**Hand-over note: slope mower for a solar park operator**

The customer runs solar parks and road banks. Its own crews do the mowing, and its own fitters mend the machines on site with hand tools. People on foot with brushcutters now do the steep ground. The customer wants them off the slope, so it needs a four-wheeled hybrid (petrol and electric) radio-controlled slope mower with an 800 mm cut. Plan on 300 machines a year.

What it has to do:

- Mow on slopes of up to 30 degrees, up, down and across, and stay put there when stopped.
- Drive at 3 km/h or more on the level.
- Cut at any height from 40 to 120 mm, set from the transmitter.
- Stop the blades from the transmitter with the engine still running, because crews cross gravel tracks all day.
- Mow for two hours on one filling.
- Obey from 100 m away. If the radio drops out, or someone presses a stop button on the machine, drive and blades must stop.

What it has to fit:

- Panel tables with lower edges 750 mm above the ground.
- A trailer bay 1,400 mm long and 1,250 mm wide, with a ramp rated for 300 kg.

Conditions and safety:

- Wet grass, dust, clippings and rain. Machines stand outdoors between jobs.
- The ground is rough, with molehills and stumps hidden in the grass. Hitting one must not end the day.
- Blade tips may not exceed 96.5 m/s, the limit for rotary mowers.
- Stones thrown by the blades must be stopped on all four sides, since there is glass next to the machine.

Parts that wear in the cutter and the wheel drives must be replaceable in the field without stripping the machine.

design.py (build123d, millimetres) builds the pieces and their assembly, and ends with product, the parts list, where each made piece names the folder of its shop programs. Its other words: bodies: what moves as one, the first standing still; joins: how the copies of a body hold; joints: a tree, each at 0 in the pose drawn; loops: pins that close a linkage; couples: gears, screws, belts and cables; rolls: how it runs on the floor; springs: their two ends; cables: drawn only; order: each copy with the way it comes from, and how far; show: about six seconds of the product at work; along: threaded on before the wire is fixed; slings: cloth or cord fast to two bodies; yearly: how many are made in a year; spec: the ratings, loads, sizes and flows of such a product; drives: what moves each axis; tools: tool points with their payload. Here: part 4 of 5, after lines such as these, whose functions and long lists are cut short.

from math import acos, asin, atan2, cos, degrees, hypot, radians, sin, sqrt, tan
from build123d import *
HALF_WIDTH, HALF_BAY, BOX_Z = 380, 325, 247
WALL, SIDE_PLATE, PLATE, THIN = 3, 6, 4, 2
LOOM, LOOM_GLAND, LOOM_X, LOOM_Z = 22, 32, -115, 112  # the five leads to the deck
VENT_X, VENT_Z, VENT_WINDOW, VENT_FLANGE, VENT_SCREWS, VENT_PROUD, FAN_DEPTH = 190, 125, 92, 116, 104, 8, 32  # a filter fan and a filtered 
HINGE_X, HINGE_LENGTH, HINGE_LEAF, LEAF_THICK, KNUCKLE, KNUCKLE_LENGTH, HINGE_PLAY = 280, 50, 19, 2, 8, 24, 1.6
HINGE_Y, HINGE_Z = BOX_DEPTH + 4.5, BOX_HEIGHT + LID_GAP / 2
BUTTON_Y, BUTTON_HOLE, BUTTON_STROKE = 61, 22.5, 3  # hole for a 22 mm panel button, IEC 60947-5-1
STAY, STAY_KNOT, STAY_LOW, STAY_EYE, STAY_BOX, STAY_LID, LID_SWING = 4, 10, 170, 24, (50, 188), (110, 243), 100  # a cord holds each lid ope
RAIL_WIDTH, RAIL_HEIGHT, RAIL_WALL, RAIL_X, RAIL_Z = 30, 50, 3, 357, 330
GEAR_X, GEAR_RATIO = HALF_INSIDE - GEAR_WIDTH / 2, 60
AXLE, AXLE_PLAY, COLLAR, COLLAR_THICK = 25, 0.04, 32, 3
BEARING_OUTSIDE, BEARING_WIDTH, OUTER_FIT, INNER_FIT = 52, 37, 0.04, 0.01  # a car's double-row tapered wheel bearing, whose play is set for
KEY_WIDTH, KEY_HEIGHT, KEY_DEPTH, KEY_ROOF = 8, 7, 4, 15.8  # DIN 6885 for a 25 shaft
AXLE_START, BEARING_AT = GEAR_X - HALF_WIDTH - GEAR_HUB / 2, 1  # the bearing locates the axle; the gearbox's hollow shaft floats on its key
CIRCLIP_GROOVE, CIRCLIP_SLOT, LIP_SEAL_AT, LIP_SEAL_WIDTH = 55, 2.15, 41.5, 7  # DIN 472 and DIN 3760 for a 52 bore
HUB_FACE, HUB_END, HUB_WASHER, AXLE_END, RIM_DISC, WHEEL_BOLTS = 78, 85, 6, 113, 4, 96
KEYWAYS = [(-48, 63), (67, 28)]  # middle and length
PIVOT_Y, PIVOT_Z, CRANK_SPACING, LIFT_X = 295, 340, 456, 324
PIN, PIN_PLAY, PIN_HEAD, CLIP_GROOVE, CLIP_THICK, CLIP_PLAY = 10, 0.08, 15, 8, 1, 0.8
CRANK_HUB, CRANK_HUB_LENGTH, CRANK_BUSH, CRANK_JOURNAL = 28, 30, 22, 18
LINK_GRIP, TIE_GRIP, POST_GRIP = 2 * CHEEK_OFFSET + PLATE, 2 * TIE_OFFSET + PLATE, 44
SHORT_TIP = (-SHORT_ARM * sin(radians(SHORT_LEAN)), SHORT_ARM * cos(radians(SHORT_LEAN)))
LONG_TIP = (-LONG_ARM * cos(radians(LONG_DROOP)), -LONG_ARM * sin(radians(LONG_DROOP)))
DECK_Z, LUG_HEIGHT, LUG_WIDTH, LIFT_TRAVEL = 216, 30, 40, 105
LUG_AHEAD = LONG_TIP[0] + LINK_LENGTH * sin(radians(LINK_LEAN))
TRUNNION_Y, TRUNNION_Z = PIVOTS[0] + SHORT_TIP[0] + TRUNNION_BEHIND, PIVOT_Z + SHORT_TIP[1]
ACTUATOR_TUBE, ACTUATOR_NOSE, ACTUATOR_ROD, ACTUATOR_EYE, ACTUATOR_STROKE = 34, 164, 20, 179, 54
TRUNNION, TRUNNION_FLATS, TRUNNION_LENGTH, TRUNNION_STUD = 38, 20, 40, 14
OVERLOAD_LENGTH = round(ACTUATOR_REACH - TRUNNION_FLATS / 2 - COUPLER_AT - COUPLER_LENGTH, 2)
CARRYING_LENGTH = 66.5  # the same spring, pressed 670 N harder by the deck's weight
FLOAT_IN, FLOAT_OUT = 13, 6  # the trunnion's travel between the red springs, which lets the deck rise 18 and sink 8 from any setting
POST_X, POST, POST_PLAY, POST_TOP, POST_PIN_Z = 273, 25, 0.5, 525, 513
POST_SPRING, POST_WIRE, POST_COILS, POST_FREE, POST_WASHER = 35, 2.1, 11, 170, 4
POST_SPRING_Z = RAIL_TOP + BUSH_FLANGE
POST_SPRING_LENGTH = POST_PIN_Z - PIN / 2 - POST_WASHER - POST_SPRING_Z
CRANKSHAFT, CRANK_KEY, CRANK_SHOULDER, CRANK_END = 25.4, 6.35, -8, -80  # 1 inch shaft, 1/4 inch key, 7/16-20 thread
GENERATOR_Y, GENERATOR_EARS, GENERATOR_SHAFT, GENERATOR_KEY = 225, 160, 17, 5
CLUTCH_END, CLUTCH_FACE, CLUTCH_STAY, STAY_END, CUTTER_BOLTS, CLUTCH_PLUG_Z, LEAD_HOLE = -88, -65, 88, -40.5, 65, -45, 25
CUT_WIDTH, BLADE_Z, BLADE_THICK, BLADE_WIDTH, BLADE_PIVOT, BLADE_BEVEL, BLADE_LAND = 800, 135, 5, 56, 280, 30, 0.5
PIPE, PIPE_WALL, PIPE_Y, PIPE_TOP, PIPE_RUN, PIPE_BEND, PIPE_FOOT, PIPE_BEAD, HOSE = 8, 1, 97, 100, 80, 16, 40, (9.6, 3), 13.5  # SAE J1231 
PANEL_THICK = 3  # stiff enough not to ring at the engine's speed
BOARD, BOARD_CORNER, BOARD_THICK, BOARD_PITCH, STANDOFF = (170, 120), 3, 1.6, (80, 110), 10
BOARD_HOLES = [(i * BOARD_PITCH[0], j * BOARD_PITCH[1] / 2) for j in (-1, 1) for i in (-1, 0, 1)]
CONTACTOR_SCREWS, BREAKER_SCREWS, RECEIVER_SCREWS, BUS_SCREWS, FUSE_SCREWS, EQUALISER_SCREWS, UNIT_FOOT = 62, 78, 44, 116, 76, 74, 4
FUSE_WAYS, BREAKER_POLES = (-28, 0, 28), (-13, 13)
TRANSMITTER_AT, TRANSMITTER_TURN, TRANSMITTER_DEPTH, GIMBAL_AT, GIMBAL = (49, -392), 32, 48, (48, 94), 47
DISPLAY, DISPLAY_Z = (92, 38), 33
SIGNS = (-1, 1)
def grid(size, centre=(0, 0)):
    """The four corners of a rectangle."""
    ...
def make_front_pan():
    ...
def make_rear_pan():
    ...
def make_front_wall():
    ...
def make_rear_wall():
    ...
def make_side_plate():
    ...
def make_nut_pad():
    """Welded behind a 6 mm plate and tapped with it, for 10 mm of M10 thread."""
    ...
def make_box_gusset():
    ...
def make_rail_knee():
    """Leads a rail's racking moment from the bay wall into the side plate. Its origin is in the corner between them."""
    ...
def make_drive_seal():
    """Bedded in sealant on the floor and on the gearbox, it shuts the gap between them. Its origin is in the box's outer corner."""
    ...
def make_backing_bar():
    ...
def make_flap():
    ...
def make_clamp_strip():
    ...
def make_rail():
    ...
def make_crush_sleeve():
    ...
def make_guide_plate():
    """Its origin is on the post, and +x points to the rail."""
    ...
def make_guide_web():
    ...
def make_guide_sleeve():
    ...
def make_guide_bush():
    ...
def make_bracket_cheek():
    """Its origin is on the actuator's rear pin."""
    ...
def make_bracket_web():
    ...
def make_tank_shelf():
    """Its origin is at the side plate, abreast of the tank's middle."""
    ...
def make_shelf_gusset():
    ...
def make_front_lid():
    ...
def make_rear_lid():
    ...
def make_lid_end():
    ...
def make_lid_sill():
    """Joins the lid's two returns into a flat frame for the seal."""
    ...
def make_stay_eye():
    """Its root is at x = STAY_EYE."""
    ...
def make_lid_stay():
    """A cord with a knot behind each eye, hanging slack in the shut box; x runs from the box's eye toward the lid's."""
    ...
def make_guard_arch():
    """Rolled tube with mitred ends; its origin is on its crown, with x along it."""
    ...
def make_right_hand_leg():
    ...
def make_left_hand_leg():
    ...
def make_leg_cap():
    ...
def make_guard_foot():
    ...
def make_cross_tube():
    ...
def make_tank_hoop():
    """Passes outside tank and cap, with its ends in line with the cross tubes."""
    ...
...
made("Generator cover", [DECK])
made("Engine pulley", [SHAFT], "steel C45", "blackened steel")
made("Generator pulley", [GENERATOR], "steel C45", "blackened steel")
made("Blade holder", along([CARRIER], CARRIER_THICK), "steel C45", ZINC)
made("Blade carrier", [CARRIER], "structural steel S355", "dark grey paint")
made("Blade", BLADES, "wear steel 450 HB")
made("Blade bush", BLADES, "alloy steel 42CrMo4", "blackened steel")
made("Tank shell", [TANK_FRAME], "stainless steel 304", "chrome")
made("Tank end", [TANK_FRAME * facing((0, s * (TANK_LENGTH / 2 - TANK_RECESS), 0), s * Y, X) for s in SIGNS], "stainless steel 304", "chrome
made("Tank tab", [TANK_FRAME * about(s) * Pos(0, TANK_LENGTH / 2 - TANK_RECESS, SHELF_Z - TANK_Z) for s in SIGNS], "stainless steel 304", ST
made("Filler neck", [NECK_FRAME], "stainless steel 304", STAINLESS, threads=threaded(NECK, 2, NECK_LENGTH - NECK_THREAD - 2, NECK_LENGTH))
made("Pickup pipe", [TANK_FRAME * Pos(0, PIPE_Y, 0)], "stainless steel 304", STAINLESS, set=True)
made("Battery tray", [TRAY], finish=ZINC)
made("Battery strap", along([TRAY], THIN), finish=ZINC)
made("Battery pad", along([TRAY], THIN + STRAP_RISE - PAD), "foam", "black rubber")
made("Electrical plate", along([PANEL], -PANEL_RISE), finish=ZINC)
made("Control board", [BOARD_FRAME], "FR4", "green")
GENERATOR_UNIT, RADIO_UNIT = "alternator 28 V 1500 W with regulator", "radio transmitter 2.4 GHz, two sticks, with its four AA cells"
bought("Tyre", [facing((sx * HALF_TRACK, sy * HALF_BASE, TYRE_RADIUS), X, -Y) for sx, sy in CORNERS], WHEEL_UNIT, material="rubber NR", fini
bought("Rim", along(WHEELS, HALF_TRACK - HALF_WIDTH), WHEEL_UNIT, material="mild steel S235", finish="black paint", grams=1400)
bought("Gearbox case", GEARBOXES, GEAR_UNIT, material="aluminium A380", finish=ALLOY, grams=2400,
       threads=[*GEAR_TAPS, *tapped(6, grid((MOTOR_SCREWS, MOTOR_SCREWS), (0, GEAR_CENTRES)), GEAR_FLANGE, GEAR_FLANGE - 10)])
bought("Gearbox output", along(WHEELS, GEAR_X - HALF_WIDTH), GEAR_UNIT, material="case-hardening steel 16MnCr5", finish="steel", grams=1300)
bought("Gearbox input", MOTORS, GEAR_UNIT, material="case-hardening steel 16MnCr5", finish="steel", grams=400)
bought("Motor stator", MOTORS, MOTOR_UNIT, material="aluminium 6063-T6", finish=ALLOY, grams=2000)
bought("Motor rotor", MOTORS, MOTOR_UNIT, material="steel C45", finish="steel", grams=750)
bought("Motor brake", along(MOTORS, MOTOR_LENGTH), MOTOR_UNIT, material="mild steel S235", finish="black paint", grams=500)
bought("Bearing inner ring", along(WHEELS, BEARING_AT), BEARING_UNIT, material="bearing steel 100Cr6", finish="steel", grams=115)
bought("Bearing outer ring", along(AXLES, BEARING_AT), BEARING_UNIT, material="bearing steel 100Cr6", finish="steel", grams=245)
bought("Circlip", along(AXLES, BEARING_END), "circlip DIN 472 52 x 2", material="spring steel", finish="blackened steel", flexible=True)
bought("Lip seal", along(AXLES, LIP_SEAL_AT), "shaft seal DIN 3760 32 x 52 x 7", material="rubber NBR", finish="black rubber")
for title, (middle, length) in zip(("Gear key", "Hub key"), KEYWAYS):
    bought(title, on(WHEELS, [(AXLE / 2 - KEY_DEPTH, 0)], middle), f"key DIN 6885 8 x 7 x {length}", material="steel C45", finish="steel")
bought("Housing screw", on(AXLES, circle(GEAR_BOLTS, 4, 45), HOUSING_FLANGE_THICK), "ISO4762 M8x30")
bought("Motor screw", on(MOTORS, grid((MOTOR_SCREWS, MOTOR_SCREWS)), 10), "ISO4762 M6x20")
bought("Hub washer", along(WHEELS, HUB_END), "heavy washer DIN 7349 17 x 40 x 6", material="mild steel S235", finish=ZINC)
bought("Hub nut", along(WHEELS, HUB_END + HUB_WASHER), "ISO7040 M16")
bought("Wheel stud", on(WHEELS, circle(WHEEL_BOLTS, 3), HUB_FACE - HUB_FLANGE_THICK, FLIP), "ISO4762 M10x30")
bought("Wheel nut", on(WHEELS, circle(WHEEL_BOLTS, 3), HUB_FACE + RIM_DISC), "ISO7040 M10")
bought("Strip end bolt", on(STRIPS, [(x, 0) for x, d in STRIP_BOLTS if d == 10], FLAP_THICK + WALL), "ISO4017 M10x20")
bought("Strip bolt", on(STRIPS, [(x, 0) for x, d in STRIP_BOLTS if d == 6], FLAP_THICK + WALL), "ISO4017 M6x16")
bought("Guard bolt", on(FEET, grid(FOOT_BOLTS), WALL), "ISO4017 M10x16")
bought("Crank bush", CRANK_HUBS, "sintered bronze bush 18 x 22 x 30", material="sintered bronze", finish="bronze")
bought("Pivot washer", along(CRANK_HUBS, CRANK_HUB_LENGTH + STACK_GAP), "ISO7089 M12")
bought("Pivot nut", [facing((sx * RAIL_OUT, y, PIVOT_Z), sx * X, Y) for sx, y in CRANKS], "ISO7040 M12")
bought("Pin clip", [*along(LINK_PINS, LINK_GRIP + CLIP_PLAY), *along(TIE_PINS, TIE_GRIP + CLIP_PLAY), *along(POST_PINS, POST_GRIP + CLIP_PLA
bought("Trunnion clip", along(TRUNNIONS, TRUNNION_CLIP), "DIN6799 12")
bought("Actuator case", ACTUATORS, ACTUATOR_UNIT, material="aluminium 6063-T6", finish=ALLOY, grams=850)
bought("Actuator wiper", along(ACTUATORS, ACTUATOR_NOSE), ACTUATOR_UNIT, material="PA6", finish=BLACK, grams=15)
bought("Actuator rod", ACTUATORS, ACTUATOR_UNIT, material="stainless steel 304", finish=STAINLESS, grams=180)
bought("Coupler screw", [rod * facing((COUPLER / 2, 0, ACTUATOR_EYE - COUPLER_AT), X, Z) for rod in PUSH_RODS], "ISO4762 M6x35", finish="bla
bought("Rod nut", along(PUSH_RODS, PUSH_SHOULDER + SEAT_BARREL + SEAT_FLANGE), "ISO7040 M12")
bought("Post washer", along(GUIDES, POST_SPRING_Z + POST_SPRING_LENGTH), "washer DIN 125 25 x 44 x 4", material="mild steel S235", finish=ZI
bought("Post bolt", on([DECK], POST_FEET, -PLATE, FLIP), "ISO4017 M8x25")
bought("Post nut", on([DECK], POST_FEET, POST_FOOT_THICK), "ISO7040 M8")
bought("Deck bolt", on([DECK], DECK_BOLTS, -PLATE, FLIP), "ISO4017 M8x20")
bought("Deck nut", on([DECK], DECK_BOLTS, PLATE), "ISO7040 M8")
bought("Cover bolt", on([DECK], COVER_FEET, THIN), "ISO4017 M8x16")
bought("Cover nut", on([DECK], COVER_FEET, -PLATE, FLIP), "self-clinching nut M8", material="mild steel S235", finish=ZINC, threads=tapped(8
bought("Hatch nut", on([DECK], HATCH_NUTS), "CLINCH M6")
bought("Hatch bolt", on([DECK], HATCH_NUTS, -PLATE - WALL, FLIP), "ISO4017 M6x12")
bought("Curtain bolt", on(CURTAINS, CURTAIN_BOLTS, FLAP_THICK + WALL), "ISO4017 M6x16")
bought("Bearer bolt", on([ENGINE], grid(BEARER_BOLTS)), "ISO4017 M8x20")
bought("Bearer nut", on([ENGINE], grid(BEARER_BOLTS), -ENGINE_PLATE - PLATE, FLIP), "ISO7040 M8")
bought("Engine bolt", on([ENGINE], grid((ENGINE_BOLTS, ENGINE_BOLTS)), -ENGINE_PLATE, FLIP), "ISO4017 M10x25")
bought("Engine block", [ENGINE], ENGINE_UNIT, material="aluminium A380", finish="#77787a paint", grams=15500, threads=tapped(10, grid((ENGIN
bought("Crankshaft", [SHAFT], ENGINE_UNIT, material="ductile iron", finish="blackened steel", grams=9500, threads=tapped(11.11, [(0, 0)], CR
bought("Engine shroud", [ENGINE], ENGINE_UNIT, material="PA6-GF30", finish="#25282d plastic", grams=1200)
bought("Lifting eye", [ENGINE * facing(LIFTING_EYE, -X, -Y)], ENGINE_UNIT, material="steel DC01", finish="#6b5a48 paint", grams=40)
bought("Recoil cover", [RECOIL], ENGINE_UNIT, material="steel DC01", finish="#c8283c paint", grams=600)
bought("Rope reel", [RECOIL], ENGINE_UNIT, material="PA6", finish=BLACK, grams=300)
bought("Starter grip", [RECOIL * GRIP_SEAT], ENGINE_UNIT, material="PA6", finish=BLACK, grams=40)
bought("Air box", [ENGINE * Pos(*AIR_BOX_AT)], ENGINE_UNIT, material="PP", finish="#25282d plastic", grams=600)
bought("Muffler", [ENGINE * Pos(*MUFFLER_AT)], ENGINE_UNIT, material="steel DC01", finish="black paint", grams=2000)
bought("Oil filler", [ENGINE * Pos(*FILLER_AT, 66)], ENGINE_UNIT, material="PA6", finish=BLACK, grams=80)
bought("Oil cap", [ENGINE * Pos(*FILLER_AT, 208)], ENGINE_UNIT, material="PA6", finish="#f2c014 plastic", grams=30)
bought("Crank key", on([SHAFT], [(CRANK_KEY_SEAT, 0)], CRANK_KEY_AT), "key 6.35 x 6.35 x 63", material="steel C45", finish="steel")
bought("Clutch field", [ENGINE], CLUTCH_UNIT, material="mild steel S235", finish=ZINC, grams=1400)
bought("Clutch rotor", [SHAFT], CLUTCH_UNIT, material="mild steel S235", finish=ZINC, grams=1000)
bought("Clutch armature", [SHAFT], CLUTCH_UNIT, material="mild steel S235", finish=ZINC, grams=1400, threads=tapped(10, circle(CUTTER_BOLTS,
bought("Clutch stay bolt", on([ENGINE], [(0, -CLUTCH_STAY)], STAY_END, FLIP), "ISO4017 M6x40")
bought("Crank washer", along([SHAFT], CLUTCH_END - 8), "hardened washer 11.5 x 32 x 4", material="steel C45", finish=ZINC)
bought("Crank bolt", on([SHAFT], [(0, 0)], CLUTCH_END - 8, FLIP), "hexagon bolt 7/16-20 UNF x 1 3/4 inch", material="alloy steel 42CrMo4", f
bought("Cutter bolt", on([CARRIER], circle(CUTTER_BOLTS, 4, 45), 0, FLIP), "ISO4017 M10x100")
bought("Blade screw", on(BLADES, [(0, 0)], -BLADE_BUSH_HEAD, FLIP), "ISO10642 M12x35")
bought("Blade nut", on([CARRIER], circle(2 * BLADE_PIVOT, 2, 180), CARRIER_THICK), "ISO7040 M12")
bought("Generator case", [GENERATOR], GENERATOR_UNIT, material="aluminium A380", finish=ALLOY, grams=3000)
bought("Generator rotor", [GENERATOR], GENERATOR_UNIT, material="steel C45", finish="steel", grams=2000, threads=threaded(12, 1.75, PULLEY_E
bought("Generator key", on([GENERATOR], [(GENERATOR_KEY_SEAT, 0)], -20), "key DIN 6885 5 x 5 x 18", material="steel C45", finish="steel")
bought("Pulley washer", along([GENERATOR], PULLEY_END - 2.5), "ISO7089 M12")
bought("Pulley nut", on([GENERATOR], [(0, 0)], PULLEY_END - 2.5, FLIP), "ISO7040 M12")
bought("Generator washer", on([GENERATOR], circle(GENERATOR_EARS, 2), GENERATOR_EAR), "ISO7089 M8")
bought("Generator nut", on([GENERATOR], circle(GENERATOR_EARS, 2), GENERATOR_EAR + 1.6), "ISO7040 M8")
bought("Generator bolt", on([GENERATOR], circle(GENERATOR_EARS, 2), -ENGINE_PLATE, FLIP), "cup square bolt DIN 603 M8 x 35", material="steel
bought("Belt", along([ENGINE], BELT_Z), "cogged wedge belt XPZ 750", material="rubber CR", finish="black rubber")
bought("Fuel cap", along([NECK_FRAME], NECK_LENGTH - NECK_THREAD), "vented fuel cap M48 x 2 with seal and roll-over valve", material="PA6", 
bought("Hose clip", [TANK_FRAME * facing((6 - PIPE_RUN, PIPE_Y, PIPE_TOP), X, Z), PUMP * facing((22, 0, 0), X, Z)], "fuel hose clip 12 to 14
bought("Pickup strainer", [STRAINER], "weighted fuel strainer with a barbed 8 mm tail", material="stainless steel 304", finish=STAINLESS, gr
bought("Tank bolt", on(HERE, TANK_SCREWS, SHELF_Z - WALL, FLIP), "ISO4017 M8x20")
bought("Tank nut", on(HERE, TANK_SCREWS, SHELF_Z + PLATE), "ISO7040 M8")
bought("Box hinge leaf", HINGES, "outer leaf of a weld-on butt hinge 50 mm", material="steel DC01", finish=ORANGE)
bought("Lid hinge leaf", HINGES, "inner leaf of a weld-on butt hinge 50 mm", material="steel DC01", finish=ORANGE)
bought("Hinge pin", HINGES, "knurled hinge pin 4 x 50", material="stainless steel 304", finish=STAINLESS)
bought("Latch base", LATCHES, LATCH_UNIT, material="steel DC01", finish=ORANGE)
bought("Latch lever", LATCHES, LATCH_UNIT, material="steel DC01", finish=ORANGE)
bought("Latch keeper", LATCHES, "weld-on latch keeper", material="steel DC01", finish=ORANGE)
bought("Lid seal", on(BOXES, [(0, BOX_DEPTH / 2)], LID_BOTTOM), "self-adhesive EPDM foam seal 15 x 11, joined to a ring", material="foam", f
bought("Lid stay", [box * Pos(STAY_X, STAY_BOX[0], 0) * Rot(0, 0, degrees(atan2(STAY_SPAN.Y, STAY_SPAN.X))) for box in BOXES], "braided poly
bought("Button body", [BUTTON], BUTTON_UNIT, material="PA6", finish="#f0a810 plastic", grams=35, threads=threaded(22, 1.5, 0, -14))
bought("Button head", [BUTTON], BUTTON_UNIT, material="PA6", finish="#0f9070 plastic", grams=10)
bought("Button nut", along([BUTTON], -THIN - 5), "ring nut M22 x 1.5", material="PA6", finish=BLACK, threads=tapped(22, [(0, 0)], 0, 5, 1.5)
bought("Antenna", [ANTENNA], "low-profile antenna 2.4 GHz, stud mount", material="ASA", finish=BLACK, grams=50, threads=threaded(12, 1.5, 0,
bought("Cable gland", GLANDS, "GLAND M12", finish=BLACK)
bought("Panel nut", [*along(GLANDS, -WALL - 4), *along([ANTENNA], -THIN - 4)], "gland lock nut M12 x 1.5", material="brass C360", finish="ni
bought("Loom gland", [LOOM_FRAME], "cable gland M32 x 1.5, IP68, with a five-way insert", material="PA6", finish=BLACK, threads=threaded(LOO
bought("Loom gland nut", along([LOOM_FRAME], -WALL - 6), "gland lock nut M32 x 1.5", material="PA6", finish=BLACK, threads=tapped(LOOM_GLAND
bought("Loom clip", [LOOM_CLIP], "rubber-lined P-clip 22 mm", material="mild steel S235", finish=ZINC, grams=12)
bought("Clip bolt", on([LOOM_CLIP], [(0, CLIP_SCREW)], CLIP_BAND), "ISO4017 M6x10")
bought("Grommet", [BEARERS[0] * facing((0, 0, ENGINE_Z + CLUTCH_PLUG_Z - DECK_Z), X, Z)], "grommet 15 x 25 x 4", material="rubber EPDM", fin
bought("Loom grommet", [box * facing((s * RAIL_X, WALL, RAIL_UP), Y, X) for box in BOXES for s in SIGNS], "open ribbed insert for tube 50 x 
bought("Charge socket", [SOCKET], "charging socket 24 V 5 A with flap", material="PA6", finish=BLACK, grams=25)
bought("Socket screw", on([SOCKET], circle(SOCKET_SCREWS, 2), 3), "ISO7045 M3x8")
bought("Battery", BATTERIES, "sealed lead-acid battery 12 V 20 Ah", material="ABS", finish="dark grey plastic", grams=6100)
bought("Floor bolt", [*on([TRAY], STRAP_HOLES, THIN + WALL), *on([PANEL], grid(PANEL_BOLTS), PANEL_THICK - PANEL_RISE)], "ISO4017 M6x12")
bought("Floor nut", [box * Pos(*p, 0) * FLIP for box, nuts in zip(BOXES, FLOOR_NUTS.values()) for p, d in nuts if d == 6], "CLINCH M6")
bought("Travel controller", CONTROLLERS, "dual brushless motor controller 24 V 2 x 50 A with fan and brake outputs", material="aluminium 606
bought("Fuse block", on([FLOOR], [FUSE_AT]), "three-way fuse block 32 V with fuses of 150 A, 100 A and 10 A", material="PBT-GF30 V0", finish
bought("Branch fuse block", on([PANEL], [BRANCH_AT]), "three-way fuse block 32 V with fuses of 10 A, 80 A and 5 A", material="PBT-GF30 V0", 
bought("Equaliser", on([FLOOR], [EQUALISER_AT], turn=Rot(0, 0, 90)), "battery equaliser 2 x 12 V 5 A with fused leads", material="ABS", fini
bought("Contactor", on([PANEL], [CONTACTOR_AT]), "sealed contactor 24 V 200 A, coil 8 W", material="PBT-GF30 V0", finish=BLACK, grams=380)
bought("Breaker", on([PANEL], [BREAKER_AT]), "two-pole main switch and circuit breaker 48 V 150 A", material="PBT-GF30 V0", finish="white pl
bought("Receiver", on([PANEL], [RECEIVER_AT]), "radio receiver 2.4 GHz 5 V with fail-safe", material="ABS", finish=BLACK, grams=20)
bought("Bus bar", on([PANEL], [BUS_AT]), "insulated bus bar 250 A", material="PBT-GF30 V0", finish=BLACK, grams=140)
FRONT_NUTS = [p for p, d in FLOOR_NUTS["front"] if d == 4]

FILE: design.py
bought("Unit screw", [*on([FLOOR], FRONT_NUTS, UNIT_FOOT), *on([PANEL], PANEL_NUTS, UNIT_FOOT)], "ISO4762 M4x10")
bought("Unit nut", [*on([FLOOR], FRONT_NUTS, -WALL, FLIP), *on([PANEL], PANEL_NUTS, -PANEL_THICK, FLIP)], "CLINCH M4")
bought("Standoff", on([BOARD_FRAME], BOARD_HOLES, -STANDOFF), "STANDOFF M3x10")
bought("Board screw", on([BOARD_FRAME], BOARD_HOLES, BOARD_THICK), "ISO7045 M3x8")
bought("Fan", FANS, "filter fan 92 x 92, 24 V 8 W, 100 m3/h, IP54, with finger guard", material="PBT-GF30", finish=ORANGE, grams=220)
bought("Air outlet", OUTLETS, "outlet filter 92 x 92, IP54", material="PBT-GF30", finish=ORANGE, grams=70)
bought("Fan screw", on([vent for end in zip(FANS, OUTLETS) for vent in end], grid((VENT_SCREWS, VENT_SCREWS)), 2), "ISO7045 M3x8")
bought("Transmitter case", [TRANSMITTER], RADIO_UNIT, material="ABS", finish="#e4e2e8 plastic", grams=470)
bought("Transmitter display", along([TRANSMITTER], DISPLAY_Z), RADIO_UNIT, material="ABS", finish="#45505c plastic", grams=30)
bought("Transmitter gimbal", [TRANSMITTER * FASCIA.location * Pos(s * GIMBAL_AT[0], GIMBAL_AT[1], -8) for s in SIGNS], RADIO_UNIT, material="ABS", finish=BLACK, grams=25)
bought("Transmitter switch plate", [TRANSMITTER], RADIO_UNIT, material="ABS", finish="#45505c plastic", grams=20)

if __name__ == "__main__":
    def copies(name, shape):
        return [place * shape for place in places[name]]

    assembly = Compound(children=[
        *copies("Front pan", make_front_pan()),  # Front pan

        *copies("Rear pan", make_rear_pan()),  # Rear pan
        *copies("Front wall", make_front_wall()),  # Front wall
        *copies("Rear wall", make_rear_wall()),  # Rear wall
        *copies("Side plate", make_side_plate()),  # Side plate
        *copies("Nut pad", make_nut_pad()),  # Nut pad
        *copies("Box gusset", make_box_gusset()),  # Box gusset
        *copies("Rail knee", make_rail_knee()),  # Rail knee
        *copies("Drive seal", make_drive_seal()),  # Drive seal
        *copies("Backing bar", make_backing_bar()),  # Backing bar
        *copies("Flap", make_flap()),  # Flap
        *copies("Clamp strip", make_clamp_strip()),  # Clamp strip
        *copies("Rail", make_rail()),  # Rail
        *copies("Crush sleeve", make_crush_sleeve()),  # Crush sleeve
        *copies("Guide plate", make_guide_plate()),  # Guide plate
        *copies("Guide web", make_guide_web()),  # Guide web
        *copies("Guide sleeve", make_guide_sleeve()),  # Guide sleeve
        *copies("Guide bush", make_guide_bush()),  # Guide bush
        *copies("Bracket cheek", make_bracket_cheek()),  # Bracket cheek
        *copies("Bracket web", make_bracket_web()),  # Bracket web
        *copies("Tank shelf", make_tank_shelf()),  # Tank shelf
        *copies("Shelf gusset", make_shelf_gusset()),  # Shelf gusset
        *copies("Front lid", make_front_lid()),  # Front lid
        *copies("Rear lid", make_rear_lid()),  # Rear lid
        *copies("Lid end", make_lid_end()),  # Lid end
        *copies("Lid sill", make_lid_sill()),  # Lid sill
        *copies("Stay eye", make_stay_eye()),  # Stay eye
        *copies("Guard arch", make_guard_arch()),  # Guard arch
        *copies("Right hand leg", make_right_hand_leg()),  # Right hand leg
        *copies("Left hand leg", make_left_hand_leg()),  # Left hand leg
        *copies("Leg cap", make_leg_cap()),  # Leg cap
        *copies("Guard foot", make_guard_foot()),  # Guard foot
        *copies("Cross tube", make_cross_tube()),  # Cross tube
        *copies("Tank hoop", make_tank_hoop()),  # Tank hoop
        *copies("Bearing housing", make_bearing_housing()),  # Bearing housing
        *copies("Axle", make_axle()),  # Axle
        *copies("Bearing spacer", make_bearing_spacer()),  # Bearing spacer
        *copies("Hub", make_hub()),  # Hub
        *copies("Crank plate", make_crank_plate()),  # Crank plate
        *copies("Crank hub", make_crank_hub()),  # Crank hub
        *copies("Pivot pin", make_pivot_pin()),  # Pivot pin
        *copies("Tie bar", make_tie_bar()),  # Tie bar
        *copies("Hanger link", make_hanger_link()),  # Hanger link
        *copies("Link pin", make_link_pin()),  # Link pin
        *copies("Tie pin", make_tie_pin()),  # Tie pin
        *copies("Post pin", make_post_pin()),  # Post pin
        *copies("Push rod", make_push_rod()),  # Push rod
        *copies("Spring seat", make_spring_seat()),  # Spring seat
        *copies("Trunnion", make_trunnion()),  # Trunnion
        *copies("Overload spring", make_overload_spring()),  # Overload spring
        *copies("Carrying spring", make_carrying_spring()),  # Carrying spring
        *copies("Post spring", make_post_spring()),  # Post spring
        *copies("Post", make_post()),  # Post
        *copies("Post foot", make_post_foot()),  # Post foot
        *copies("Deck plate", make_deck_plate()),  # Deck plate
        *copies("Clutch hatch", make_clutch_hatch()),  # Clutch hatch
        *copies("Right hand skirt", make_right_hand_skirt()),  # Right hand skirt
        *copies("Left hand skirt", make_left_hand_skirt()),  # Left hand skirt
        *copies("Side skirt", make_side_skirt()),  # Side skirt
        *copies("Curtain bar", make_curtain_bar()),  # Curtain bar
        *copies("Curtain", make_curtain()),  # Curtain
        *copies("Curtain strip", make_curtain_strip()),  # Curtain strip
        *copies("Stiffener", make_stiffener()),  # Stiffener
        *copies("Deck lug", make_deck_lug()),  # Deck lug
        *copies("Engine bearer", make_engine_bearer()),  # Engine bearer
        *copies("Bearer rib", make_bearer_rib()),  # Bearer rib
        *copies("Engine plate", make_engine_plate()),  # Engine plate
        *copies("Loom post", make_loom_post()),  # Loom post
        *copies("Generator cover", make_generator_cover()),  # Generator cover
        *copies("Engine pulley", make_engine_pulley()),  # Engine pulley
        *copies("Generator pulley", make_generator_pulley()),  # Generator pulley
        *copies("Blade holder", make_blade_holder()),  # Blade holder
        *copies("Blade carrier", make_blade_carrier()),  # Blade carrier
        *copies("Blade", make_blade()),  # Blade
        *copies("Blade bush", make_blade_bush()),  # Blade bush
        *copies("Tank shell", make_tank_shell()),  # Tank shell
        *copies("Tank end", make_tank_end()),  # Tank end
        *copies("Tank tab", make_tank_tab()),  # Tank tab
        *copies("Filler neck", make_filler_neck()),  # Filler neck
        *copies("Pickup pipe", make_pickup_pipe()),  # Pickup pipe
        *copies("Battery tray", make_battery_tray()),  # Battery tray
        *copies("Battery strap", make_battery_strap()),  # Battery strap
        *copies("Battery pad", make_battery_pad()),  # Battery pad
        *copies("Electrical plate", make_electrical_plate()),  # Electrical plate
        *copies("Control board", make_control_board()),  # Control board
        *copies("Tyre", make_tyre()),  # Tyre
        *copies("Rim", make_rim()),  # Rim
        *copies("Gearbox case", make_gearbox_case()),  # Gearbox case
        *copies("Gearbox output", make_gearbox_output()),  # Gearbox output
        *copies("Gearbox input", make_gearbox_input()),  # Gearbox input
        *copies("Motor stator", make_motor_stator()),  # Motor stator
        *copies("Motor rotor", make_motor_rotor()),  # Motor rotor
        *copies("Motor brake", make_motor_brake()),  # Motor brake
        *copies("Bearing inner ring", ring(AXLE, 33.6, BEARING_WIDTH)),  # Bearing inner ring
        *copies("Bearing outer ring", ring(33.7, BEARING_OUTSIDE, BEARING_WIDTH, 0.3)),  # Bearing outer ring
        *copies("Circlip", open_ring(47, CIRCLIP_GROOVE, 2, 10)),  # Circlip
        *copies("Lip seal", ring(COLLAR - 0.2, BEARING_OUTSIDE, LIP_SEAL_WIDTH, 0.5)),  # Lip seal
        *copies("Gear key", parallel_key(KEY_WIDTH, KEY_HEIGHT, KEYWAYS[0][1])),  # Gear key
        *copies("Hub key", parallel_key(KEY_WIDTH, KEY_HEIGHT, KEYWAYS[1][1])),  # Hub key
        *copies("Housing screw", cap_screw(8, 30)),  # Housing screw
        *copies("Motor screw", cap_screw(6, 20)),  # Motor screw
        *copies("Hub washer", ring(17, 40, HUB_WASHER, 0.5)),  # Hub washer
        *copies("Hub nut", lock_nut(16)),  # Hub nut
        *copies("Wheel stud", cap_screw(10, 30)),  # Wheel stud
        *copies("Wheel nut", lock_nut(10)),  # Wheel nut
        *copies("Strip end bolt", bolt(10, 20)),  # Strip end bolt
        *copies("Strip bolt", bolt(6, 16)),  # Strip bolt
        *copies("Guard bolt", bolt(10, 16)),  # Guard bolt
        *copies("Crank bush", ring(CRANK_JOURNAL, CRANK_BUSH + 0.04, CRANK_HUB_LENGTH, 0.3)),  # Crank bush
        *copies("Pivot washer", ring(13, 24, 2.5)),  # Pivot washer
        *copies("Pivot nut", lock_nut(12)),  # Pivot nut
        *copies("Pin clip", open_ring(CLIP_GROOVE, 16, CLIP_THICK, 7)),  # Pin clip
        *copies("Trunnion clip", open_ring(12, 23, 1.3, 10.4)),  # Trunnion clip
        *copies("Actuator case", make_actuator_case()),  # Actuator case
        *copies("Actuator wiper", make_actuator_wiper()),  # Actuator wiper
        *copies("Actuator rod", make_actuator_rod()),  # Actuator rod
        *copies("Coupler screw", cap_screw(6, 35)),  # Coupler screw
        *copies("Rod nut", lock_nut(12)),  # Rod nut
        *copies("Post washer", ring(POST, POST_GRIP, POST_WASHER)),  # Post washer
        *copies("Post bolt", bolt(8, 25)),  # Post bolt
        *copies("Post nut", lock_nut(8)),  # Post nut
        *copies("Deck bolt", bolt(8, 20)),  # Deck bolt
        *copies("Deck nut", lock_nut(8)),  # Deck nut
        *copies("Cover bolt", bolt(8, 16)),  # Cover bolt
        *copies("Cover nut", clinch_nut(8)),  # Cover nut
        *copies("Hatch nut", clinch_nut(6)),  # Hatch nut
        *copies("Hatch bolt", bolt(6, 12)),  # Hatch bolt
        *copies("Curtain bolt", bolt(6, 16)),  # Curtain bolt
        *copies("Bearer bolt", bolt(8, 20)),  # Bearer bolt
        *copies("Bearer nut", lock_nut(8)),  # Bearer nut
        *copies("Engine bolt", bolt(10, 25)),  # Engine bolt
        *copies("Engine block", make_engine_block()),  # Engine block
        *copies("Crankshaft", make_crankshaft()),  # Crankshaft
        *copies("Engine shroud", make_engine_shroud()),  # Engine shroud
        *copies("Lifting eye", make_lifting_eye()),  # Lifting eye
        *copies("Recoil cover", make_recoil_cover()),  # Recoil cover
        *copies("Rope reel", make_rope_reel()),  # Rope reel
        *copies("Starter grip", make_starter_grip()),  # Starter grip
        *copies("Air box", make_air_box()),  # Air box
        *copies("Muffler", make_muffler()),  # Muffler
        *copies("Oil filler", make_oil_filler()),  # Oil filler
        *copies("Oil cap", knob(45, 18, 14, 2)),  # Oil cap
        *copies("Crank key", parallel_key(CRANK_KEY, CRANK_KEY, CRANK_KEY_LENGTH)),  # Crank key
        *copies("Clutch field", make_clutch_field()),  # Clutch field
        *copies("Clutch rotor", make_clutch_rotor()),  # Clutch rotor
        *copies("Clutch armature", make_clutch_armature()),  # Clutch armature
        *copies("Clutch stay bolt", bolt(6, 40)),  # Clutch stay bolt
        *copies("Crank washer", ring(11.5, 32, 4)),  # Crank washer
        *copies("Crank bolt", bolt(11.11, 44.5, 15.9, 7.1)),  # Crank bolt
        *copies("Cutter bolt", bolt(10, 100)),  # Cutter bolt
        *copies("Blade screw", make_blade_screw()),  # Blade screw
        *copies("Blade nut", lock_nut(12)),  # Blade nut
        *copies("Generator case", make_generator_case()),  # Generator case
        *copies("Generator rotor", make_generator_rotor()),  # Generator rotor
        *copies("Generator key", parallel_key(GENERATOR_KEY, GENERATOR_KEY, 18)),  # Generator key
        *copies("Pulley washer", ring(13, 24, 2.5)),  # Pulley washer
        *copies("Pulley nut", lock_nut(12)),  # Pulley nut
        *copies("Generator washer", ring(8.4, 16, 1.6)),  # Generator washer
        *copies("Generator nut", lock_nut(8)),  # Generator nut
        *copies("Generator bolt", make_generator_bolt()),  # Generator bolt
        *copies("Belt", make_belt()),  # Belt
        *copies("Fuel cap", make_fuel_cap()),  # Fuel cap
        *copies("Hose clip", ring(HOSE - 0.5, HOSE + 2.5, 8, 0.5)),  # Hose clip
        *copies("Pickup strainer", make_pickup_strainer()),  # Pickup strainer
        *copies("Tank bolt", bolt(8, 20)),  # Tank bolt
        *copies("Tank nut", lock_nut(8)),  # Tank nut
        *copies("Box hinge leaf", hinge_leaf(False)),  # Box hinge leaf
        *copies("Lid hinge leaf", hinge_leaf(True)),  # Lid hinge leaf
        *copies("Hinge pin", make_hinge_pin()),  # Hinge pin
        *copies("Latch base", make_latch_base()),  # Latch base
        *copies("Latch lever", make_latch_lever()),  # Latch lever
        *copies("Latch keeper", make_latch_keeper()),  # Latch keeper
        *copies("Lid seal", make_lid_seal()),  # Lid seal
        *copies("Lid stay", make_lid_stay()),  # Lid stay
        *copies("Button body", make_button_body()),  # Button body
        *copies("Button head", make_button_head()),  # Button head
        *copies("Button nut", hexagon(27, 5, 22)),  # Button nut
        *copies("Antenna", make_antenna()),  # Antenna
        *copies("Cable gland", make_cable_gland()),  # Cable gland
        *copies("Panel nut", hexagon(15, 4, 12)),  # Panel nut
        *copies("Loom gland", make_loom_gland()),  # Loom gland
        *copies("Loom gland nut", hexagon(41, 6, LOOM_GLAND)),  # Loom gland nut
        *copies("Loom clip", make_loom_clip()),  # Loom clip
        *copies("Clip bolt", bolt(6, 10)),  # Clip bolt
        *copies("Grommet", make_grommet()),  # Grommet
        *copies("Loom grommet", make_loom_grommet()),  # Loom grommet
        *copies("Charge socket", make_charge_socket()),  # Charge socket
        *copies("Socket screw", pan_screw(8)),  # Socket screw
        *copies("Battery", make_battery()),  # Battery
        *copies("Floor bolt", bolt(6, 12)),  # Floor bolt
        *copies("Floor nut", clinch_nut(6)),  # Floor nut
        *copies("Travel controller", make_travel_controller()),  # Travel controller
        *copies("Fuse block", footed_unit(FUSE_BLOCK, FUSE_SCREWS, FUSE_STUDS, ways=FUSE_WAYS)),  # Fuse block
        *copies("Branch fuse block", footed_unit(FUSE_BLOCK, FUSE_SCREWS, FUSE_STUDS, ways=FUSE_WAYS)),  # Branch fuse block
        *copies("Equaliser", footed_unit(EQUALISER, EQUALISER_SCREWS, EQUALISER_STUDS)),  # Equaliser
        *copies("Contactor", footed_unit(CONTACTOR, CONTACTOR_SCREWS, CONTACTOR_STUDS, True)),  # Contactor
        *copies("Breaker", footed_unit(BREAKER, BREAKER_SCREWS, BREAKER_STUDS, ways=BREAKER_POLES)),  # Breaker
        *copies("Receiver", footed_unit(RECEIVER, RECEIVER_SCREWS, ())),  # Receiver
        *copies("Bus bar", footed_unit(BUS_BAR, BUS_SCREWS, BUS_STUDS)),  # Bus bar
        *copies("Unit screw", cap_screw(4, 10)),  # Unit screw
        *copies("Unit nut", clinch_nut(4)),  # Unit nut
        *copies("Standoff", ring(3, 4.2, STANDOFF)),  # Standoff
        *copies("Board screw", pan_screw(8)),  # Board screw
        *copies("Fan", make_fan()),  # Fan
        *copies("Air outlet", louvre(WALL + 4)),  # Air outlet
        *copies("Fan screw", pan_screw(8)),  # Fan screw
        *copies("Transmitter case", make_transmitter_case()),  # Transmitter case
        *copies("Transmitter display", make_transmitter_display()),  # Transmitter display
        *copies("Transmitter gimbal", make_gimbal()),  # Transmitter gimbal
        *copies("Transmitter switch plate", make_switch_plate()),  # Transmitter switch plate
    ])

# ---------------------------------------------------------------- bodies, joins and joints


def every(*names):
    return [f"{name}-{k + 1}" for name in names for k in range(len(places[name]))]


def share(k, of, *names):
    """The k-th of so many equal shares of each piece's copies."""
    return [copy for name in names for each in [len(places[name]) // of] for copy in every(name)[k * each:(k + 1) * each]]


def one(name, k=0):
    return f"{name}-{k + 1}"


CORNER_NAMES = ["front right", "front left", "rear right", "rear left"]
CRANK_NAMES = ["front right", "rear right", "front left", "rear left"]
SIDE_NAMES, END_NAMES = ["right", "left"], ["front", "rear"]
PANS, WALLS, LIDS = [[one(f"{end} {what}") for end in ("Front", "Rear")] for what in ("pan", "wall", "lid")]
LEG_COPIES = ["Right hand leg-1", "Left hand leg-1", "Left hand leg-2", "Right hand leg-2"]
ENGINE_PARTS = ["Engine block", "Engine shroud", "Lifting eye", "Recoil cover", "Rope reel", "Starter grip", "Air box", "Muffler", "Oil filler", "Oil cap"]
RADIO_PARTS = [name for name in pieces if name.startswith("Transmitter")]
CLIPS, PADS = every("Pin clip"), every("Nut pad")
PAN_CLINCH, PANEL_CLINCH = [[*every("Floor nut")[:2], *every("Unit nut")[:len(FRONT_NUTS)]], every("Floor nut")[2:]], every("Unit nut")[len(FRONT_NUTS):]
GUARD_PADS, STRIP_PADS = [PADS[4 * k:4 * k + 4] for k in range(4)], [PADS[16:18], PADS[18:]]
CRANK_SWING, WHEEL_PEAK = 42.6, 130
SPRINGS_AT_REST, RODS_IN = [{f"{side} {what}": 0 for side in SIDE_NAMES} for what in ("trunnion", "rod")]

bodies = {"frame": [], "deck": [*every("Deck plate", "Right hand skirt", "Left hand skirt", "Side skirt", "Curtain bar", "Curtain", "Curtain strip", "Curtain bolt", "Stiffener", "Deck lug", "Post", "Post foot", "Post bolt", "Post nut", "Post washer", "Post pin", "Deck bolt", "Deck nut",
                                       "Engine bearer", "Bearer rib", "Grommet", "Engine plate", "Loom post", "Loom clip", "Clip bolt", "Bearer bolt", "Bearer nut", "Engine bolt", *ENGINE_PARTS, "Clutch field", "Clutch stay bolt",
                                       "Generator case", "Generator washer", "Generator bolt", "Generator nut", "Belt", "Generator cover", "Cover bolt", "Cover nut", "Clutch hatch", "Hatch nut", "Hatch bolt"),
                                "Hose clip-2", *every("Tie pin")[6:], *CLIPS[10:]],
          "crankshaft": every("Crankshaft", "Crank key", "Engine pulley", "Clutch rotor", "Crank washer", "Crank bolt"),
          "cutter": every("Clutch armature", "Blade holder", "Blade carrier", "Cutter bolt", "Blade bush", "Blade screw", "Blade nut"),
          "generator": every("Generator rotor", "Generator key", "Generator pulley", "Pulley washer", "Pulley nut"),
          "button": every("Button head"), "transmitter": every(*RADIO_PARTS)}
joins, joints, loops, couples, drives, springs, slings = [], [], [], [], [], [], []


def join(how, first, *others):
    joins.extend([first, other, how] for other in others)


def joint(name, kind, parent, child, at, axis, **more):
    joints.append({"name": name, "type": kind, "on": parent, "moves": child, "at": list(at), "axis": list(axis), **more})


def loop(first, second, at):
    loops.append({"between": [first, second], "at": list(at), "axis": list(X)})


joint("lift", "slide", "frame", "deck", (POST_X, 0, RAIL_Z), Z, range=[-LIFT_TRAVEL, 0], after=SPRINGS_AT_REST)  # the actuators' limit switches end it
joint("engine", "hinge", "deck", "crankshaft", point(ENGINE, 0, 0, 20), -Z)
# The clutch stands engaged; let go, it brakes the blades while the crankshaft and the belt run on.
joint("clutch", "hinge", "crankshaft", "cutter", point(ENGINE, 0, 0, CLUTCH_END + 10), -Z, holds_by=["Clutch rotor-1", "Clutch armature-1"])
joint("generator", "hinge", "deck", "generator", point(GENERATOR, 0, 0, 10), -Z)
couples.append({"follows": "generator", "drive": "engine", "between": ["Generator pulley-1", "Engine pulley-1"], "belt": "Belt-1"})
drives.append({"joint": "engine", "by": ["Engine block-1", "Crankshaft-1"], "rated": 26, "peak": 28, "speed": 2280 * 6})  # 95.5 m/s at the tips; the board earths the ignition above 2300 rpm
join("weld", "Engine plate-1", "Loom post-1")
join("weld", "Guard arch-2", "Tank hoop-1")
join("weld", "Deck plate-1", *every("Right hand skirt", "Left hand skirt", "Side skirt", "Curtain bar", "Stiffener", "Deck lug"))  # MIG, as are all welds in mild steel
join("weld", "Tank shell-1", *every("Tank end", "Filler neck", "Pickup pipe"))  # TIG, as are all welds in stainless
join("press", "Electrical plate-1", *every("Standoff"), *PANEL_CLINCH)
join("press", "Deck plate-1", *every("Hatch nut", "Cover nut"))
join("rests", "Pickup strainer-1", "Tank shell-1")
join("glue", "Battery strap-1", "Battery pad-1")
joins += [[battery, "Battery tray-1", "rests"] for battery in every("Battery")]  # with 1 of room all round, and pressed down by the strap's pad with 390 N

for k, ((sx, sy), corner) in enumerate(zip(CORNERS, CORNER_NAMES)):
    wheel, motor = f"{corner} wheel", f"{corner} motor"
    bodies[wheel] = share(k, 4, "Axle", "Gear key", "Hub key", "Bearing inner ring", "Bearing spacer", "Gearbox output", "Hub", "Hub washer", "Hub nut", "Wheel stud", "Wheel nut", "Rim", "Tyre")
    bodies[motor] = share(k, 4, "Gearbox input", "Motor rotor")
    joint(wheel, "hinge", "frame", wheel, point(AXLES[k], 0, 0, BEARING_AT + BEARING_WIDTH / 2), X)
    joint(motor, "hinge", "frame", motor, point(MOTORS[k], 0, 0, 8), Z)
    couples.append({"follows": motor, "drive": wheel, "ratio": GEAR_RATIO * sy, "between": [one("Gearbox input", k), one("Gearbox output", k)], "unit": True})
    drives.append({"joint": wheel, "by": [one("Motor stator", k), one("Motor rotor", k)], "rated": 105, "peak": WHEEL_PEAK, "speed": 300, "brake": True})
    join("press", one("Axle", k), *share(k, 4, "Bearing inner ring"))
    join("press", one("Bearing housing", k), *share(k, 4, "Bearing outer ring", "Lip seal"))
    join("weld", one("Side plate", k), PANS[k // 2], WALLS[k // 2], one("Box gusset", k), one("Backing bar", k // 2), *GUARD_PADS[k], *share(k, 4, "Rail knee"))
    join("weld", PANS[k // 2], one("Box gusset", k), one("Rail", k % 2), one("Latch base", k), *share(k, 4, "Rail knee"))
    join("glue", one("Drive seal", k), PANS[k // 2], one("Gearbox case", k))
    join("weld", LEG_COPIES[k], one("Guard arch", k % 2), one("Guard foot", k), one("Leg cap", k))
    join("weld", one("Guard arch", k % 2), one("Cross tube", k // 2))
    join("weld", LIDS[k // 2], one("Lid end", k), one("Lid sill", k), one("Lid hinge leaf", k), one("Latch keeper", k))
    join("weld", one("Lid end", k), one("Lid sill", k))
    join("weld", WALLS[k // 2], one("Box hinge leaf", k))
    join("press", one("Box hinge leaf", k), one("Hinge pin", k))
    bodies[f"latch {k + 1}"] = [one("Latch lever", k)]
    joint(f"latch {k + 1}", "hinge", "frame", f"latch {k + 1}", LATCHES[k].position, sy * X, range=[0, 20], holds_by=[one("Latch base", k), one("Latch lever", k)])  # the bail's swing, once the toggle is thrown

for k, ((sx, y), where) in enumerate(zip(CRANKS, CRANK_NAMES)):
    crank, link, tie = f"{where} crank", f"{where} link", f"{SIDE_NAMES[k // 2]} tie"
    bodies[crank] = [*share(k, 4, "Crank plate", "Crank hub", "Crank bush"), one("Link pin", k), one("Tie pin", k), CLIPS[k], CLIPS[4 + k]]
    bodies[link] = [one("Hanger link", k)]
    joint(crank, "hinge", "frame", crank, (sx * LIFT_X, y, PIVOT_Z), X, range=[0, CRANK_SWING], after=SPRINGS_AT_REST)
    joint(link, "hinge", crank, link, (sx * LIFT_X, y + LONG_TIP[0], PIVOT_Z + LONG_TIP[1]), X)
    loop(link, "deck", (sx * LIFT_X, y + LUG_AHEAD, DECK_Z + LUG_HEIGHT))
    if y == PIVOT_Y:
        loop(tie, crank, (sx * LIFT_X, y + SHORT_TIP[0], TRUNNION_Z))
    else:
        joint(tie, "hinge", crank, tie, (sx * LIFT_X, y + SHORT_TIP[0], TRUNNION_Z), X)
    join("weld", one("Crank hub", k), *share(k, 4, "Crank plate"))
    join("press", one("Crank hub", k), one("Crank bush", k))

for k, (sign, side, end) in enumerate(zip(SIGNS, SIDE_NAMES, END_NAMES)):
    case, rod, cover = f"{side} actuator", f"{side} rod", f"{end} lid"
    bodies[f"{side} tie"] = share(k, 2, "Tie bar")
    bodies[case] = share(k, 2, "Actuator case", "Actuator wiper")
    bodies[rod] = share(k, 2, "Actuator rod", "Push rod", "Coupler screw", "Overload spring", "Carrying spring", "Spring seat", "Rod nut")
    bodies[f"{side} trunnion"] = share(k, 2, "Trunnion", "Trunnion clip")
    bodies[f"blade {k + 1}"] = [one("Blade", k)]
    bodies[cover] = [LIDS[k], *share(k, 2, "Lid end", "Lid sill", "Lid seal", "Lid hinge leaf", "Latch keeper"), one("Stay eye", 2 * k + 1), *([*every("Button body", "Button nut", "Antenna"), "Panel nut-3"] if k else [])]
    joint(case, "hinge", "frame", case, ACTUATORS[k].position, X)
    joint(rod, "slide", case, rod, point(ACTUATORS[k], 0, 0, ACTUATOR_NOSE - 20), ROD_WAY, range=[0, ACTUATOR_STROKE], after=SPRINGS_AT_REST)
    joint(f"{side} trunnion", "slide", rod, f"{side} trunnion", TRUNNIONS[k].position, ROD_WAY, range=[-FLOAT_IN, FLOAT_OUT], after=RODS_IN)
    for spring, s, length in (("Overload spring", -1, OVERLOAD_LENGTH), ("Carrying spring", 1, CARRYING_LENGTH)):
        seats = [list(point(TRUNNIONS[k], s * (TRUNNION_FLATS / 2 + reach), 0, 0)) for reach in (length, 0)]
        springs.append({"copy": one(spring, k), "from": [rod, seats[0]], "to": [f"{side} trunnion", seats[1]]})
    loop(f"{side} trunnion", f"{side} tie", (sign * LIFT_X, TRUNNION_Y, TRUNNION_Z))
    drives.append({"joint": rod, "by": [one("Actuator case", k), one("Actuator rod", k)], "rated": 1500, "peak": 2000, "speed": 7, "brake": True})
    springs.append({"copy": one("Post spring", k), "from": ["frame", [sign * POST_X, 0, POST_SPRING_Z]], "to": ["deck", [sign * POST_X, 0, POST_SPRING_Z + POST_SPRING_LENGTH]]})
    joint(f"blade {k + 1}", "hinge", "cutter", f"blade {k + 1}", point(BLADES[k], 0, 0, BLADE_THICK / 2), Z, holds_by="load")  # flung outward with 5 kN
    joint(cover, "hinge", "frame", cover, (HINGE_X, sign * (HALF_BAY + HINGE_Y), BOX_Z + HINGE_Z), -sign * X, range=[0, LID_SWING], after={f"latch {2 * k + n}": 20 for n in (1, 2)}, holds_by="hand")
    join("weld", WALLS[k], PANS[k], one("Backing bar", k))
    join("weld", one("Backing bar", k), *STRIP_PADS[k])
    join("press", PANS[k], *PAN_CLINCH[k])
    join("glue", one("Lid seal", k), LIDS[k], *share(k, 2, "Lid sill"))
    join("weld", one("Stay eye", 2 * k), one("Side plate", 3 * k))
    join("weld", one("Stay eye", 2 * k + 1), one("Lid end", 2 * k + 1))
    join("tie", one("Lid stay", k), *share(k, 2, "Stay eye"))
    slings.append([one("Lid stay", k), "frame", cover])
    join("weld", one("Rail", k), *share(k, 2, "Crush sleeve", "Guide plate", "Guide web", "Bracket cheek", "Bracket web"))
    join("weld", one("Guide sleeve", k), *share(k, 2, "Guide plate"))
    join("weld", one("Guide web", k), *share(k, 2, "Guide plate"))
    join("press", one("Guide sleeve", k), one("Guide bush", k))
    join("weld", one("Bracket web", k), *share(k, 2, "Bracket cheek"))
    join("weld", one("Side plate", 2 * k + 1), one("Tank shelf", k), one("Shelf gusset", k))
    join("weld", one("Tank shelf", k), one("Shelf gusset", k))
    join("weld", one("Post", k), one("Post foot", k))
    join("weld", one("Engine bearer", k), *share(k, 2, "Bearer rib"))
    join("weld", one("Tank end", k), one("Tank tab", k))

joint("button", "slide", "rear lid", "button", BUTTON.position, -Z, range=[0, BUTTON_STROKE], holds_by=["Button body-1", "Button head-1"])
joint("transmitter", "slide", "front lid", "transmitter", TRANSMITTER.position, Z, range=[0, 150], loose=True)


# ---------------------------------------------------------------- order of assembly
# Each weldment is coated before anything is pressed into it or screwed to it, except its clinch nuts, which are masked.
# Hinge leaves are tacked with the lid clamped to its box and the pins in. Every screw that has no nylon-insert nut goes in with medium thread locker.
# The posts' feet are tightened last, with the deck hanging in its guides.


def put(what, way=None, travel=0, **more):
    return {"put": [what] if isinstance(what, str) else what, **({"from": list(way), "travel": travel} if way else {}), **more}


def steer(what, *moves):
    """Several straight moves, from its place outward."""
    return put(what, path=[list(move) for move in moves])


def group(name, *steps):
    return {"group": name, "steps": list(steps)}


def way_of(frame, direction=Z):
    return point(frame, *direction) - frame.position


def pinned(pin, frame, clip):
    return [put(pin, -way_of(frame), 52), put(clip, -way_of(frame, X), 20)]


def box_steps(k):
    out = SIGNS[k] * Y
    sides = [step for n, sx in zip((2 * k, 2 * k + 1), SIGNS) for step in (group(f"side {n + 1}", put(one("Side plate", n)), put(GUARD_PADS[n], -sx * X, 20)), put(f"@side {n + 1}", sx * X, 20))]
    return [put(PANS[k]), put(PAN_CLINCH[k], -Z, 20), put(WALLS[k], out, 30), *sides, put(share(k, 2, "Box gusset"), -Z, 80),
            *(steer(share(n, 4, "Rail knee"), -20 * sx * X, 20 * out, 220 * Z) for n, sx in zip((2 * k, 2 * k + 1), SIGNS)), put(one("Stay eye", 2 * k), -SIGNS[k] * X, 20),
            group(f"bar {k + 1}", put(one("Backing bar", k)), put(STRIP_PADS[k], -out, 20)), put(f"@bar {k + 1}", out, 20),
            put(one("Shelf gusset", k), X, 70), put(one("Tank shelf", k), Z, 30), put(share(k, 2, "Box hinge leaf"), out, 20),
            *(put([one("Latch base", 2 * k + n), one("Latch lever", 2 * k + n)], -out, 20) for n in (0, 1))]


def rail_steps(k):
    lower, upper = share(k, 2, "Guide plate")
    return [put(one("Rail", k)), put(share(k, 2, "Crush sleeve"), SIGNS[k] * X, 40), put(lower, -Z, 20), put(one("Guide web", k), Z, 50), put(upper, Z, 20), put(one("Guide sleeve", k), Z, 60), put(share(k, 2, "Bracket cheek"), Z, 20), put(one("Bracket web", k), Y, 20)]


def drive_steps(k):
    """Gearmotor from below, then the axle in its housing from outside."""
    out, side_on, gearmotor, spindle = CORNERS[k][0] * X, way_of(WHEELS[k], X), f"gearmotor {k + 1}", f"spindle {k + 1}"
    return [group(gearmotor, put(share(k, 4, "Gearbox case", "Gearbox output", "Gearbox input")), put(share(k, 4, "Motor stator", "Motor rotor", "Motor brake"), Z, 50), put(share(k, 4, "Motor screw"), Z, 160)),
            steer(f"@{gearmotor}", -4.5 * out, -3 * CORNERS[k][1] * Y, -260 * Z), steer(one("Drive seal", k), -110 * out, -20 * CORNERS[k][1] * Y, 220 * Z),
            group(spindle, put(one("Bearing housing", k)), put(share(k, 4, "Bearing inner ring", "Bearing outer ring"), out, 60), put(one("Circlip", k), out, 20), put(one("Lip seal", k), out, 20),
                  put(one("Axle", k), -out, 130), put(one("Bearing spacer", k), out, 90), put(one("Gear key", k), side_on, 20)),
            put(f"@{spindle}", out, 110), put(share(k, 4, "Housing screw"), out, 50), put(one("Hub key", k), side_on, 20),
            group(f"hub {k + 1}", put(one("Hub", k)), put(share(k, 4, "Wheel stud"), -out, 40)), put(f"@hub {k + 1}", out, 70), put(one("Hub washer", k), out, 40), put(one("Hub nut", k), out, 40)]


def crank_steps(k):
    out, name = CRANKS[k][0] * X, f"crank {k + 1}"
    left, right = share(k, 4, "Crank plate")
    return [group(name, put(one("Crank hub", k)), put(left, -X, 30), put(right, X, 30), put(one("Crank bush", k), out, 40), put(one("Hanger link", k), -Z, 60),
                  *pinned(one("Link pin", k), LINK_PINS[k], CLIPS[k]), put(one("Pivot pin", k), -out, 90), put(one("Pivot washer", k), out, 60))]

def lift_steps(k):
    """Both cranks of a side, their ties, and the actuator with its springs."""
    out, (inner, outer) = SIGNS[k] * X, share(k, 2, "Tie bar")
    return [put(f"@crank {2 * k + 1}", -out, 60), put(f"@crank {2 * k + 2}", -out, 60), put(share(k, 2, "Pivot nut"), out, 30), put(inner, Z, 60), put(outer, Z, 60),
            *(step for n in (2 * k, 2 * k + 1) for step in pinned(one("Tie pin", n), TIE_PINS[n], CLIPS[4 + n])),
            group(f"spring pack {k + 1}", put(one("Push rod", k)), put(one("Overload spring", k), ROD_WAY, 200), put(one("Trunnion", k), ROD_WAY, 130), put(one("Carrying spring", k), ROD_WAY, 110),
                  put(one("Spring seat", k), ROD_WAY, 50), put(one("Rod nut", k), ROD_WAY, 30)),
            group(f"actuator {k + 1}", put(share(k, 2, "Actuator case", "Actuator wiper", "Actuator rod")), put(f"@spring pack {k + 1}", ROD_WAY, 40), put(one("Coupler screw", k), out, 40)),
            put(f"@actuator {k + 1}", out, 60, turn={"at": list(TRUNNIONS[k].position), "axis": list(X), "angle": 8}), put(one("Trunnion clip", k), -ROD_WAY, 30), *pinned(one("Tie pin", 4 + k), TIE_PINS[4 + k], CLIPS[8 + k])]


def bearer_steps(k):
    return [group(f"bearer {k + 1}", put(one("Engine bearer", k)), put(share(k, 2, "Bearer rib"), SIGNS[k] * X, 50)), put(f"@bearer {k + 1}", -Z, 20)]


def under_flange(nuts, way):
    """Into the bearers' channels from the side, and onto their bolts."""
    return [steer(every(nuts)[k::2], 15 * way, 50 * sx * X) for k, sx in enumerate(SIGNS)]


def lid_steps(k):
    out, name = SIGNS[k] * Y, f"lid {k + 1}"
    fittings = [put(["Button body-1", "Button head-1"], Z, 50), put("Button nut-1", -Z, 50), put("Antenna-1", way_of(ANTENNA), 20), put("Panel nut-3", -way_of(ANTENNA), 20)] if k else []
    return [group(name, put(LIDS[k]), *(put(one("Lid end", 2 * k + n), s * SIGNS[k] * X, 10) for n, s in enumerate(SIGNS)), put(one("Stay eye", 2 * k + 1), -SIGNS[k] * X, 20), put(share(k, 2, "Lid sill"), -Z, 20),
                  put(share(k, 2, "Lid hinge leaf"), out, 20), put(share(k, 2, "Latch keeper"), -out, 20), put(one("Lid seal", k), -Z, 20), *fittings),
            steer(f"@{name}", 5 * out, 0.8 * Z, 5 * out, 100 * Z),  # with the latches thrown open it comes straight down
            *(put(one("Hinge pin", 2 * k + n), s * SIGNS[k] * X, 60) for n, s in enumerate(SIGNS)), put(one("Lid stay", k), in_place="tied")]


order = [
    *box_steps(1), *(step for k in (0, 1) for step in (group(f"rail {k + 1}", *rail_steps(k)), put(f"@rail {k + 1}", -Y, 30))), group("front box", *box_steps(0)), put("@front box", -Y, 30),
    put(every("Guide bush"), Z, 60), *(step for k in range(4) for step in drive_steps(k)),
    put(every("Cable gland", "Loom gland"), -Y, 30), put([*every("Panel nut")[:2], "Loom gland nut-1"], Y, 20), *(put(share(k, 2, "Loom grommet"), sy * Y, 20) for k, sy in enumerate(SIGNS)),
    put("Charge socket-1", -Y, 40), put(every("Socket screw"), -Y, 20),
    group("panel", put("Electrical plate-1"), put([*every("Standoff"), *PANEL_CLINCH], -Z, 20), put(["Travel controller-2", "Control board-1", *every("Contactor", "Breaker", "Receiver", "Bus bar", "Branch fuse block")], Z, 30),
          put([*every("Unit screw")[len(FRONT_NUTS):], *every("Board screw")], Z, 80)),
    put("@panel", Z, 220),
    put(["Travel controller-1", "Fuse block-1", "Equaliser-1", "Battery tray-1"], Z, 220), put(every("Unit screw")[:len(FRONT_NUTS)], Z, 220), put(every("Battery"), Z, 220),
    group("strap", put("Battery strap-1"), put("Battery pad-1", -Z, 180)), put("@strap", Z, 220), put(every("Floor bolt"), Z, 220),
    put(every("Fan", "Air outlet"), Y, 50), put(every("Fan screw"), Y, 20),
    *(step for k in range(4) for step in crank_steps(k)), *lift_steps(0), *lift_steps(1),
    group("deck", put("Deck plate-1"), put(every("Right hand skirt", "Left hand skirt", "Side skirt", "Curtain bar", "Stiffener", "Cover nut"), -Z, 30), put(every("Deck lug", "Hatch nut"), Z, 30),
          *(step for k in (0, 1) for step in (group(f"post {k + 1}", put(one("Post foot", k)), put(one("Post", k), Z, 30)), put(f"@post {k + 1}", Z, 30))),
          put(every("Post bolt"), -Z, 40), put(every("Post nut"), Z, 30),
          group("power unit", put("Engine plate-1"), put("Loom post-1", Z, 20), *bearer_steps(0), *bearer_steps(1), put(every("Bearer bolt"), Z, 40), *under_flange("Bearer nut", -Z), put("Grommet-1", -X, 20),
                put("Loom clip-1", X, 20), put("Clip bolt-1", X, 20), put(every(*ENGINE_PARTS, "Crankshaft"), Z, 100), put(every("Engine bolt"), -Z, 110), put(every("Generator case", "Generator rotor"), Z, 70),
                put(every("Generator bolt"), -Z, 40), put(every("Generator washer"), Z, 20), put(every("Generator nut"), Z, 20), put("Crank key-1", Y, 20), put("Generator key-1", X, 20),
                put(every("Engine pulley", "Generator pulley"), -Z, 100), put("Pulley washer-1", -Z, 30), put("Pulley nut-1", -Z, 30),
                put("Belt-1", in_place="wound"),  # an endless belt, slipped on with the generator slid forward
                put(every("Clutch field", "Clutch rotor", "Clutch armature"), -Z, 100), put("Crank washer-1", -Z, 20), put(every("Crank bolt", "Clutch stay bolt"), -Z, 70), put("Hose clip-2", X, 30)),
          put("@power unit", Z, 30), put(every("Deck bolt"), -Z, 40), *under_flange("Deck nut", Z), put("Clutch hatch-1", -Z, 20), put(every("Hatch bolt"), -Z, 30),
          *(step for k, sy in enumerate(SIGNS) for step in (put(one("Curtain", k), sy * Y, 20), put(one("Curtain strip", k), sy * Y, 20), put(share(k, 2, "Curtain bolt"), sy * Y, 30))),
          group("rotor", put("Blade carrier-1"), put("Blade holder-1", Z, 20), put(every("Blade"), -Z, 20), put(every("Blade bush"), -Z, 20), put(every("Blade screw"), -Z, 50), put(every("Blade nut"), Z, 30)),
          put("@rotor", -Z, 100), put(every("Cutter bolt"), -Z, 120)),
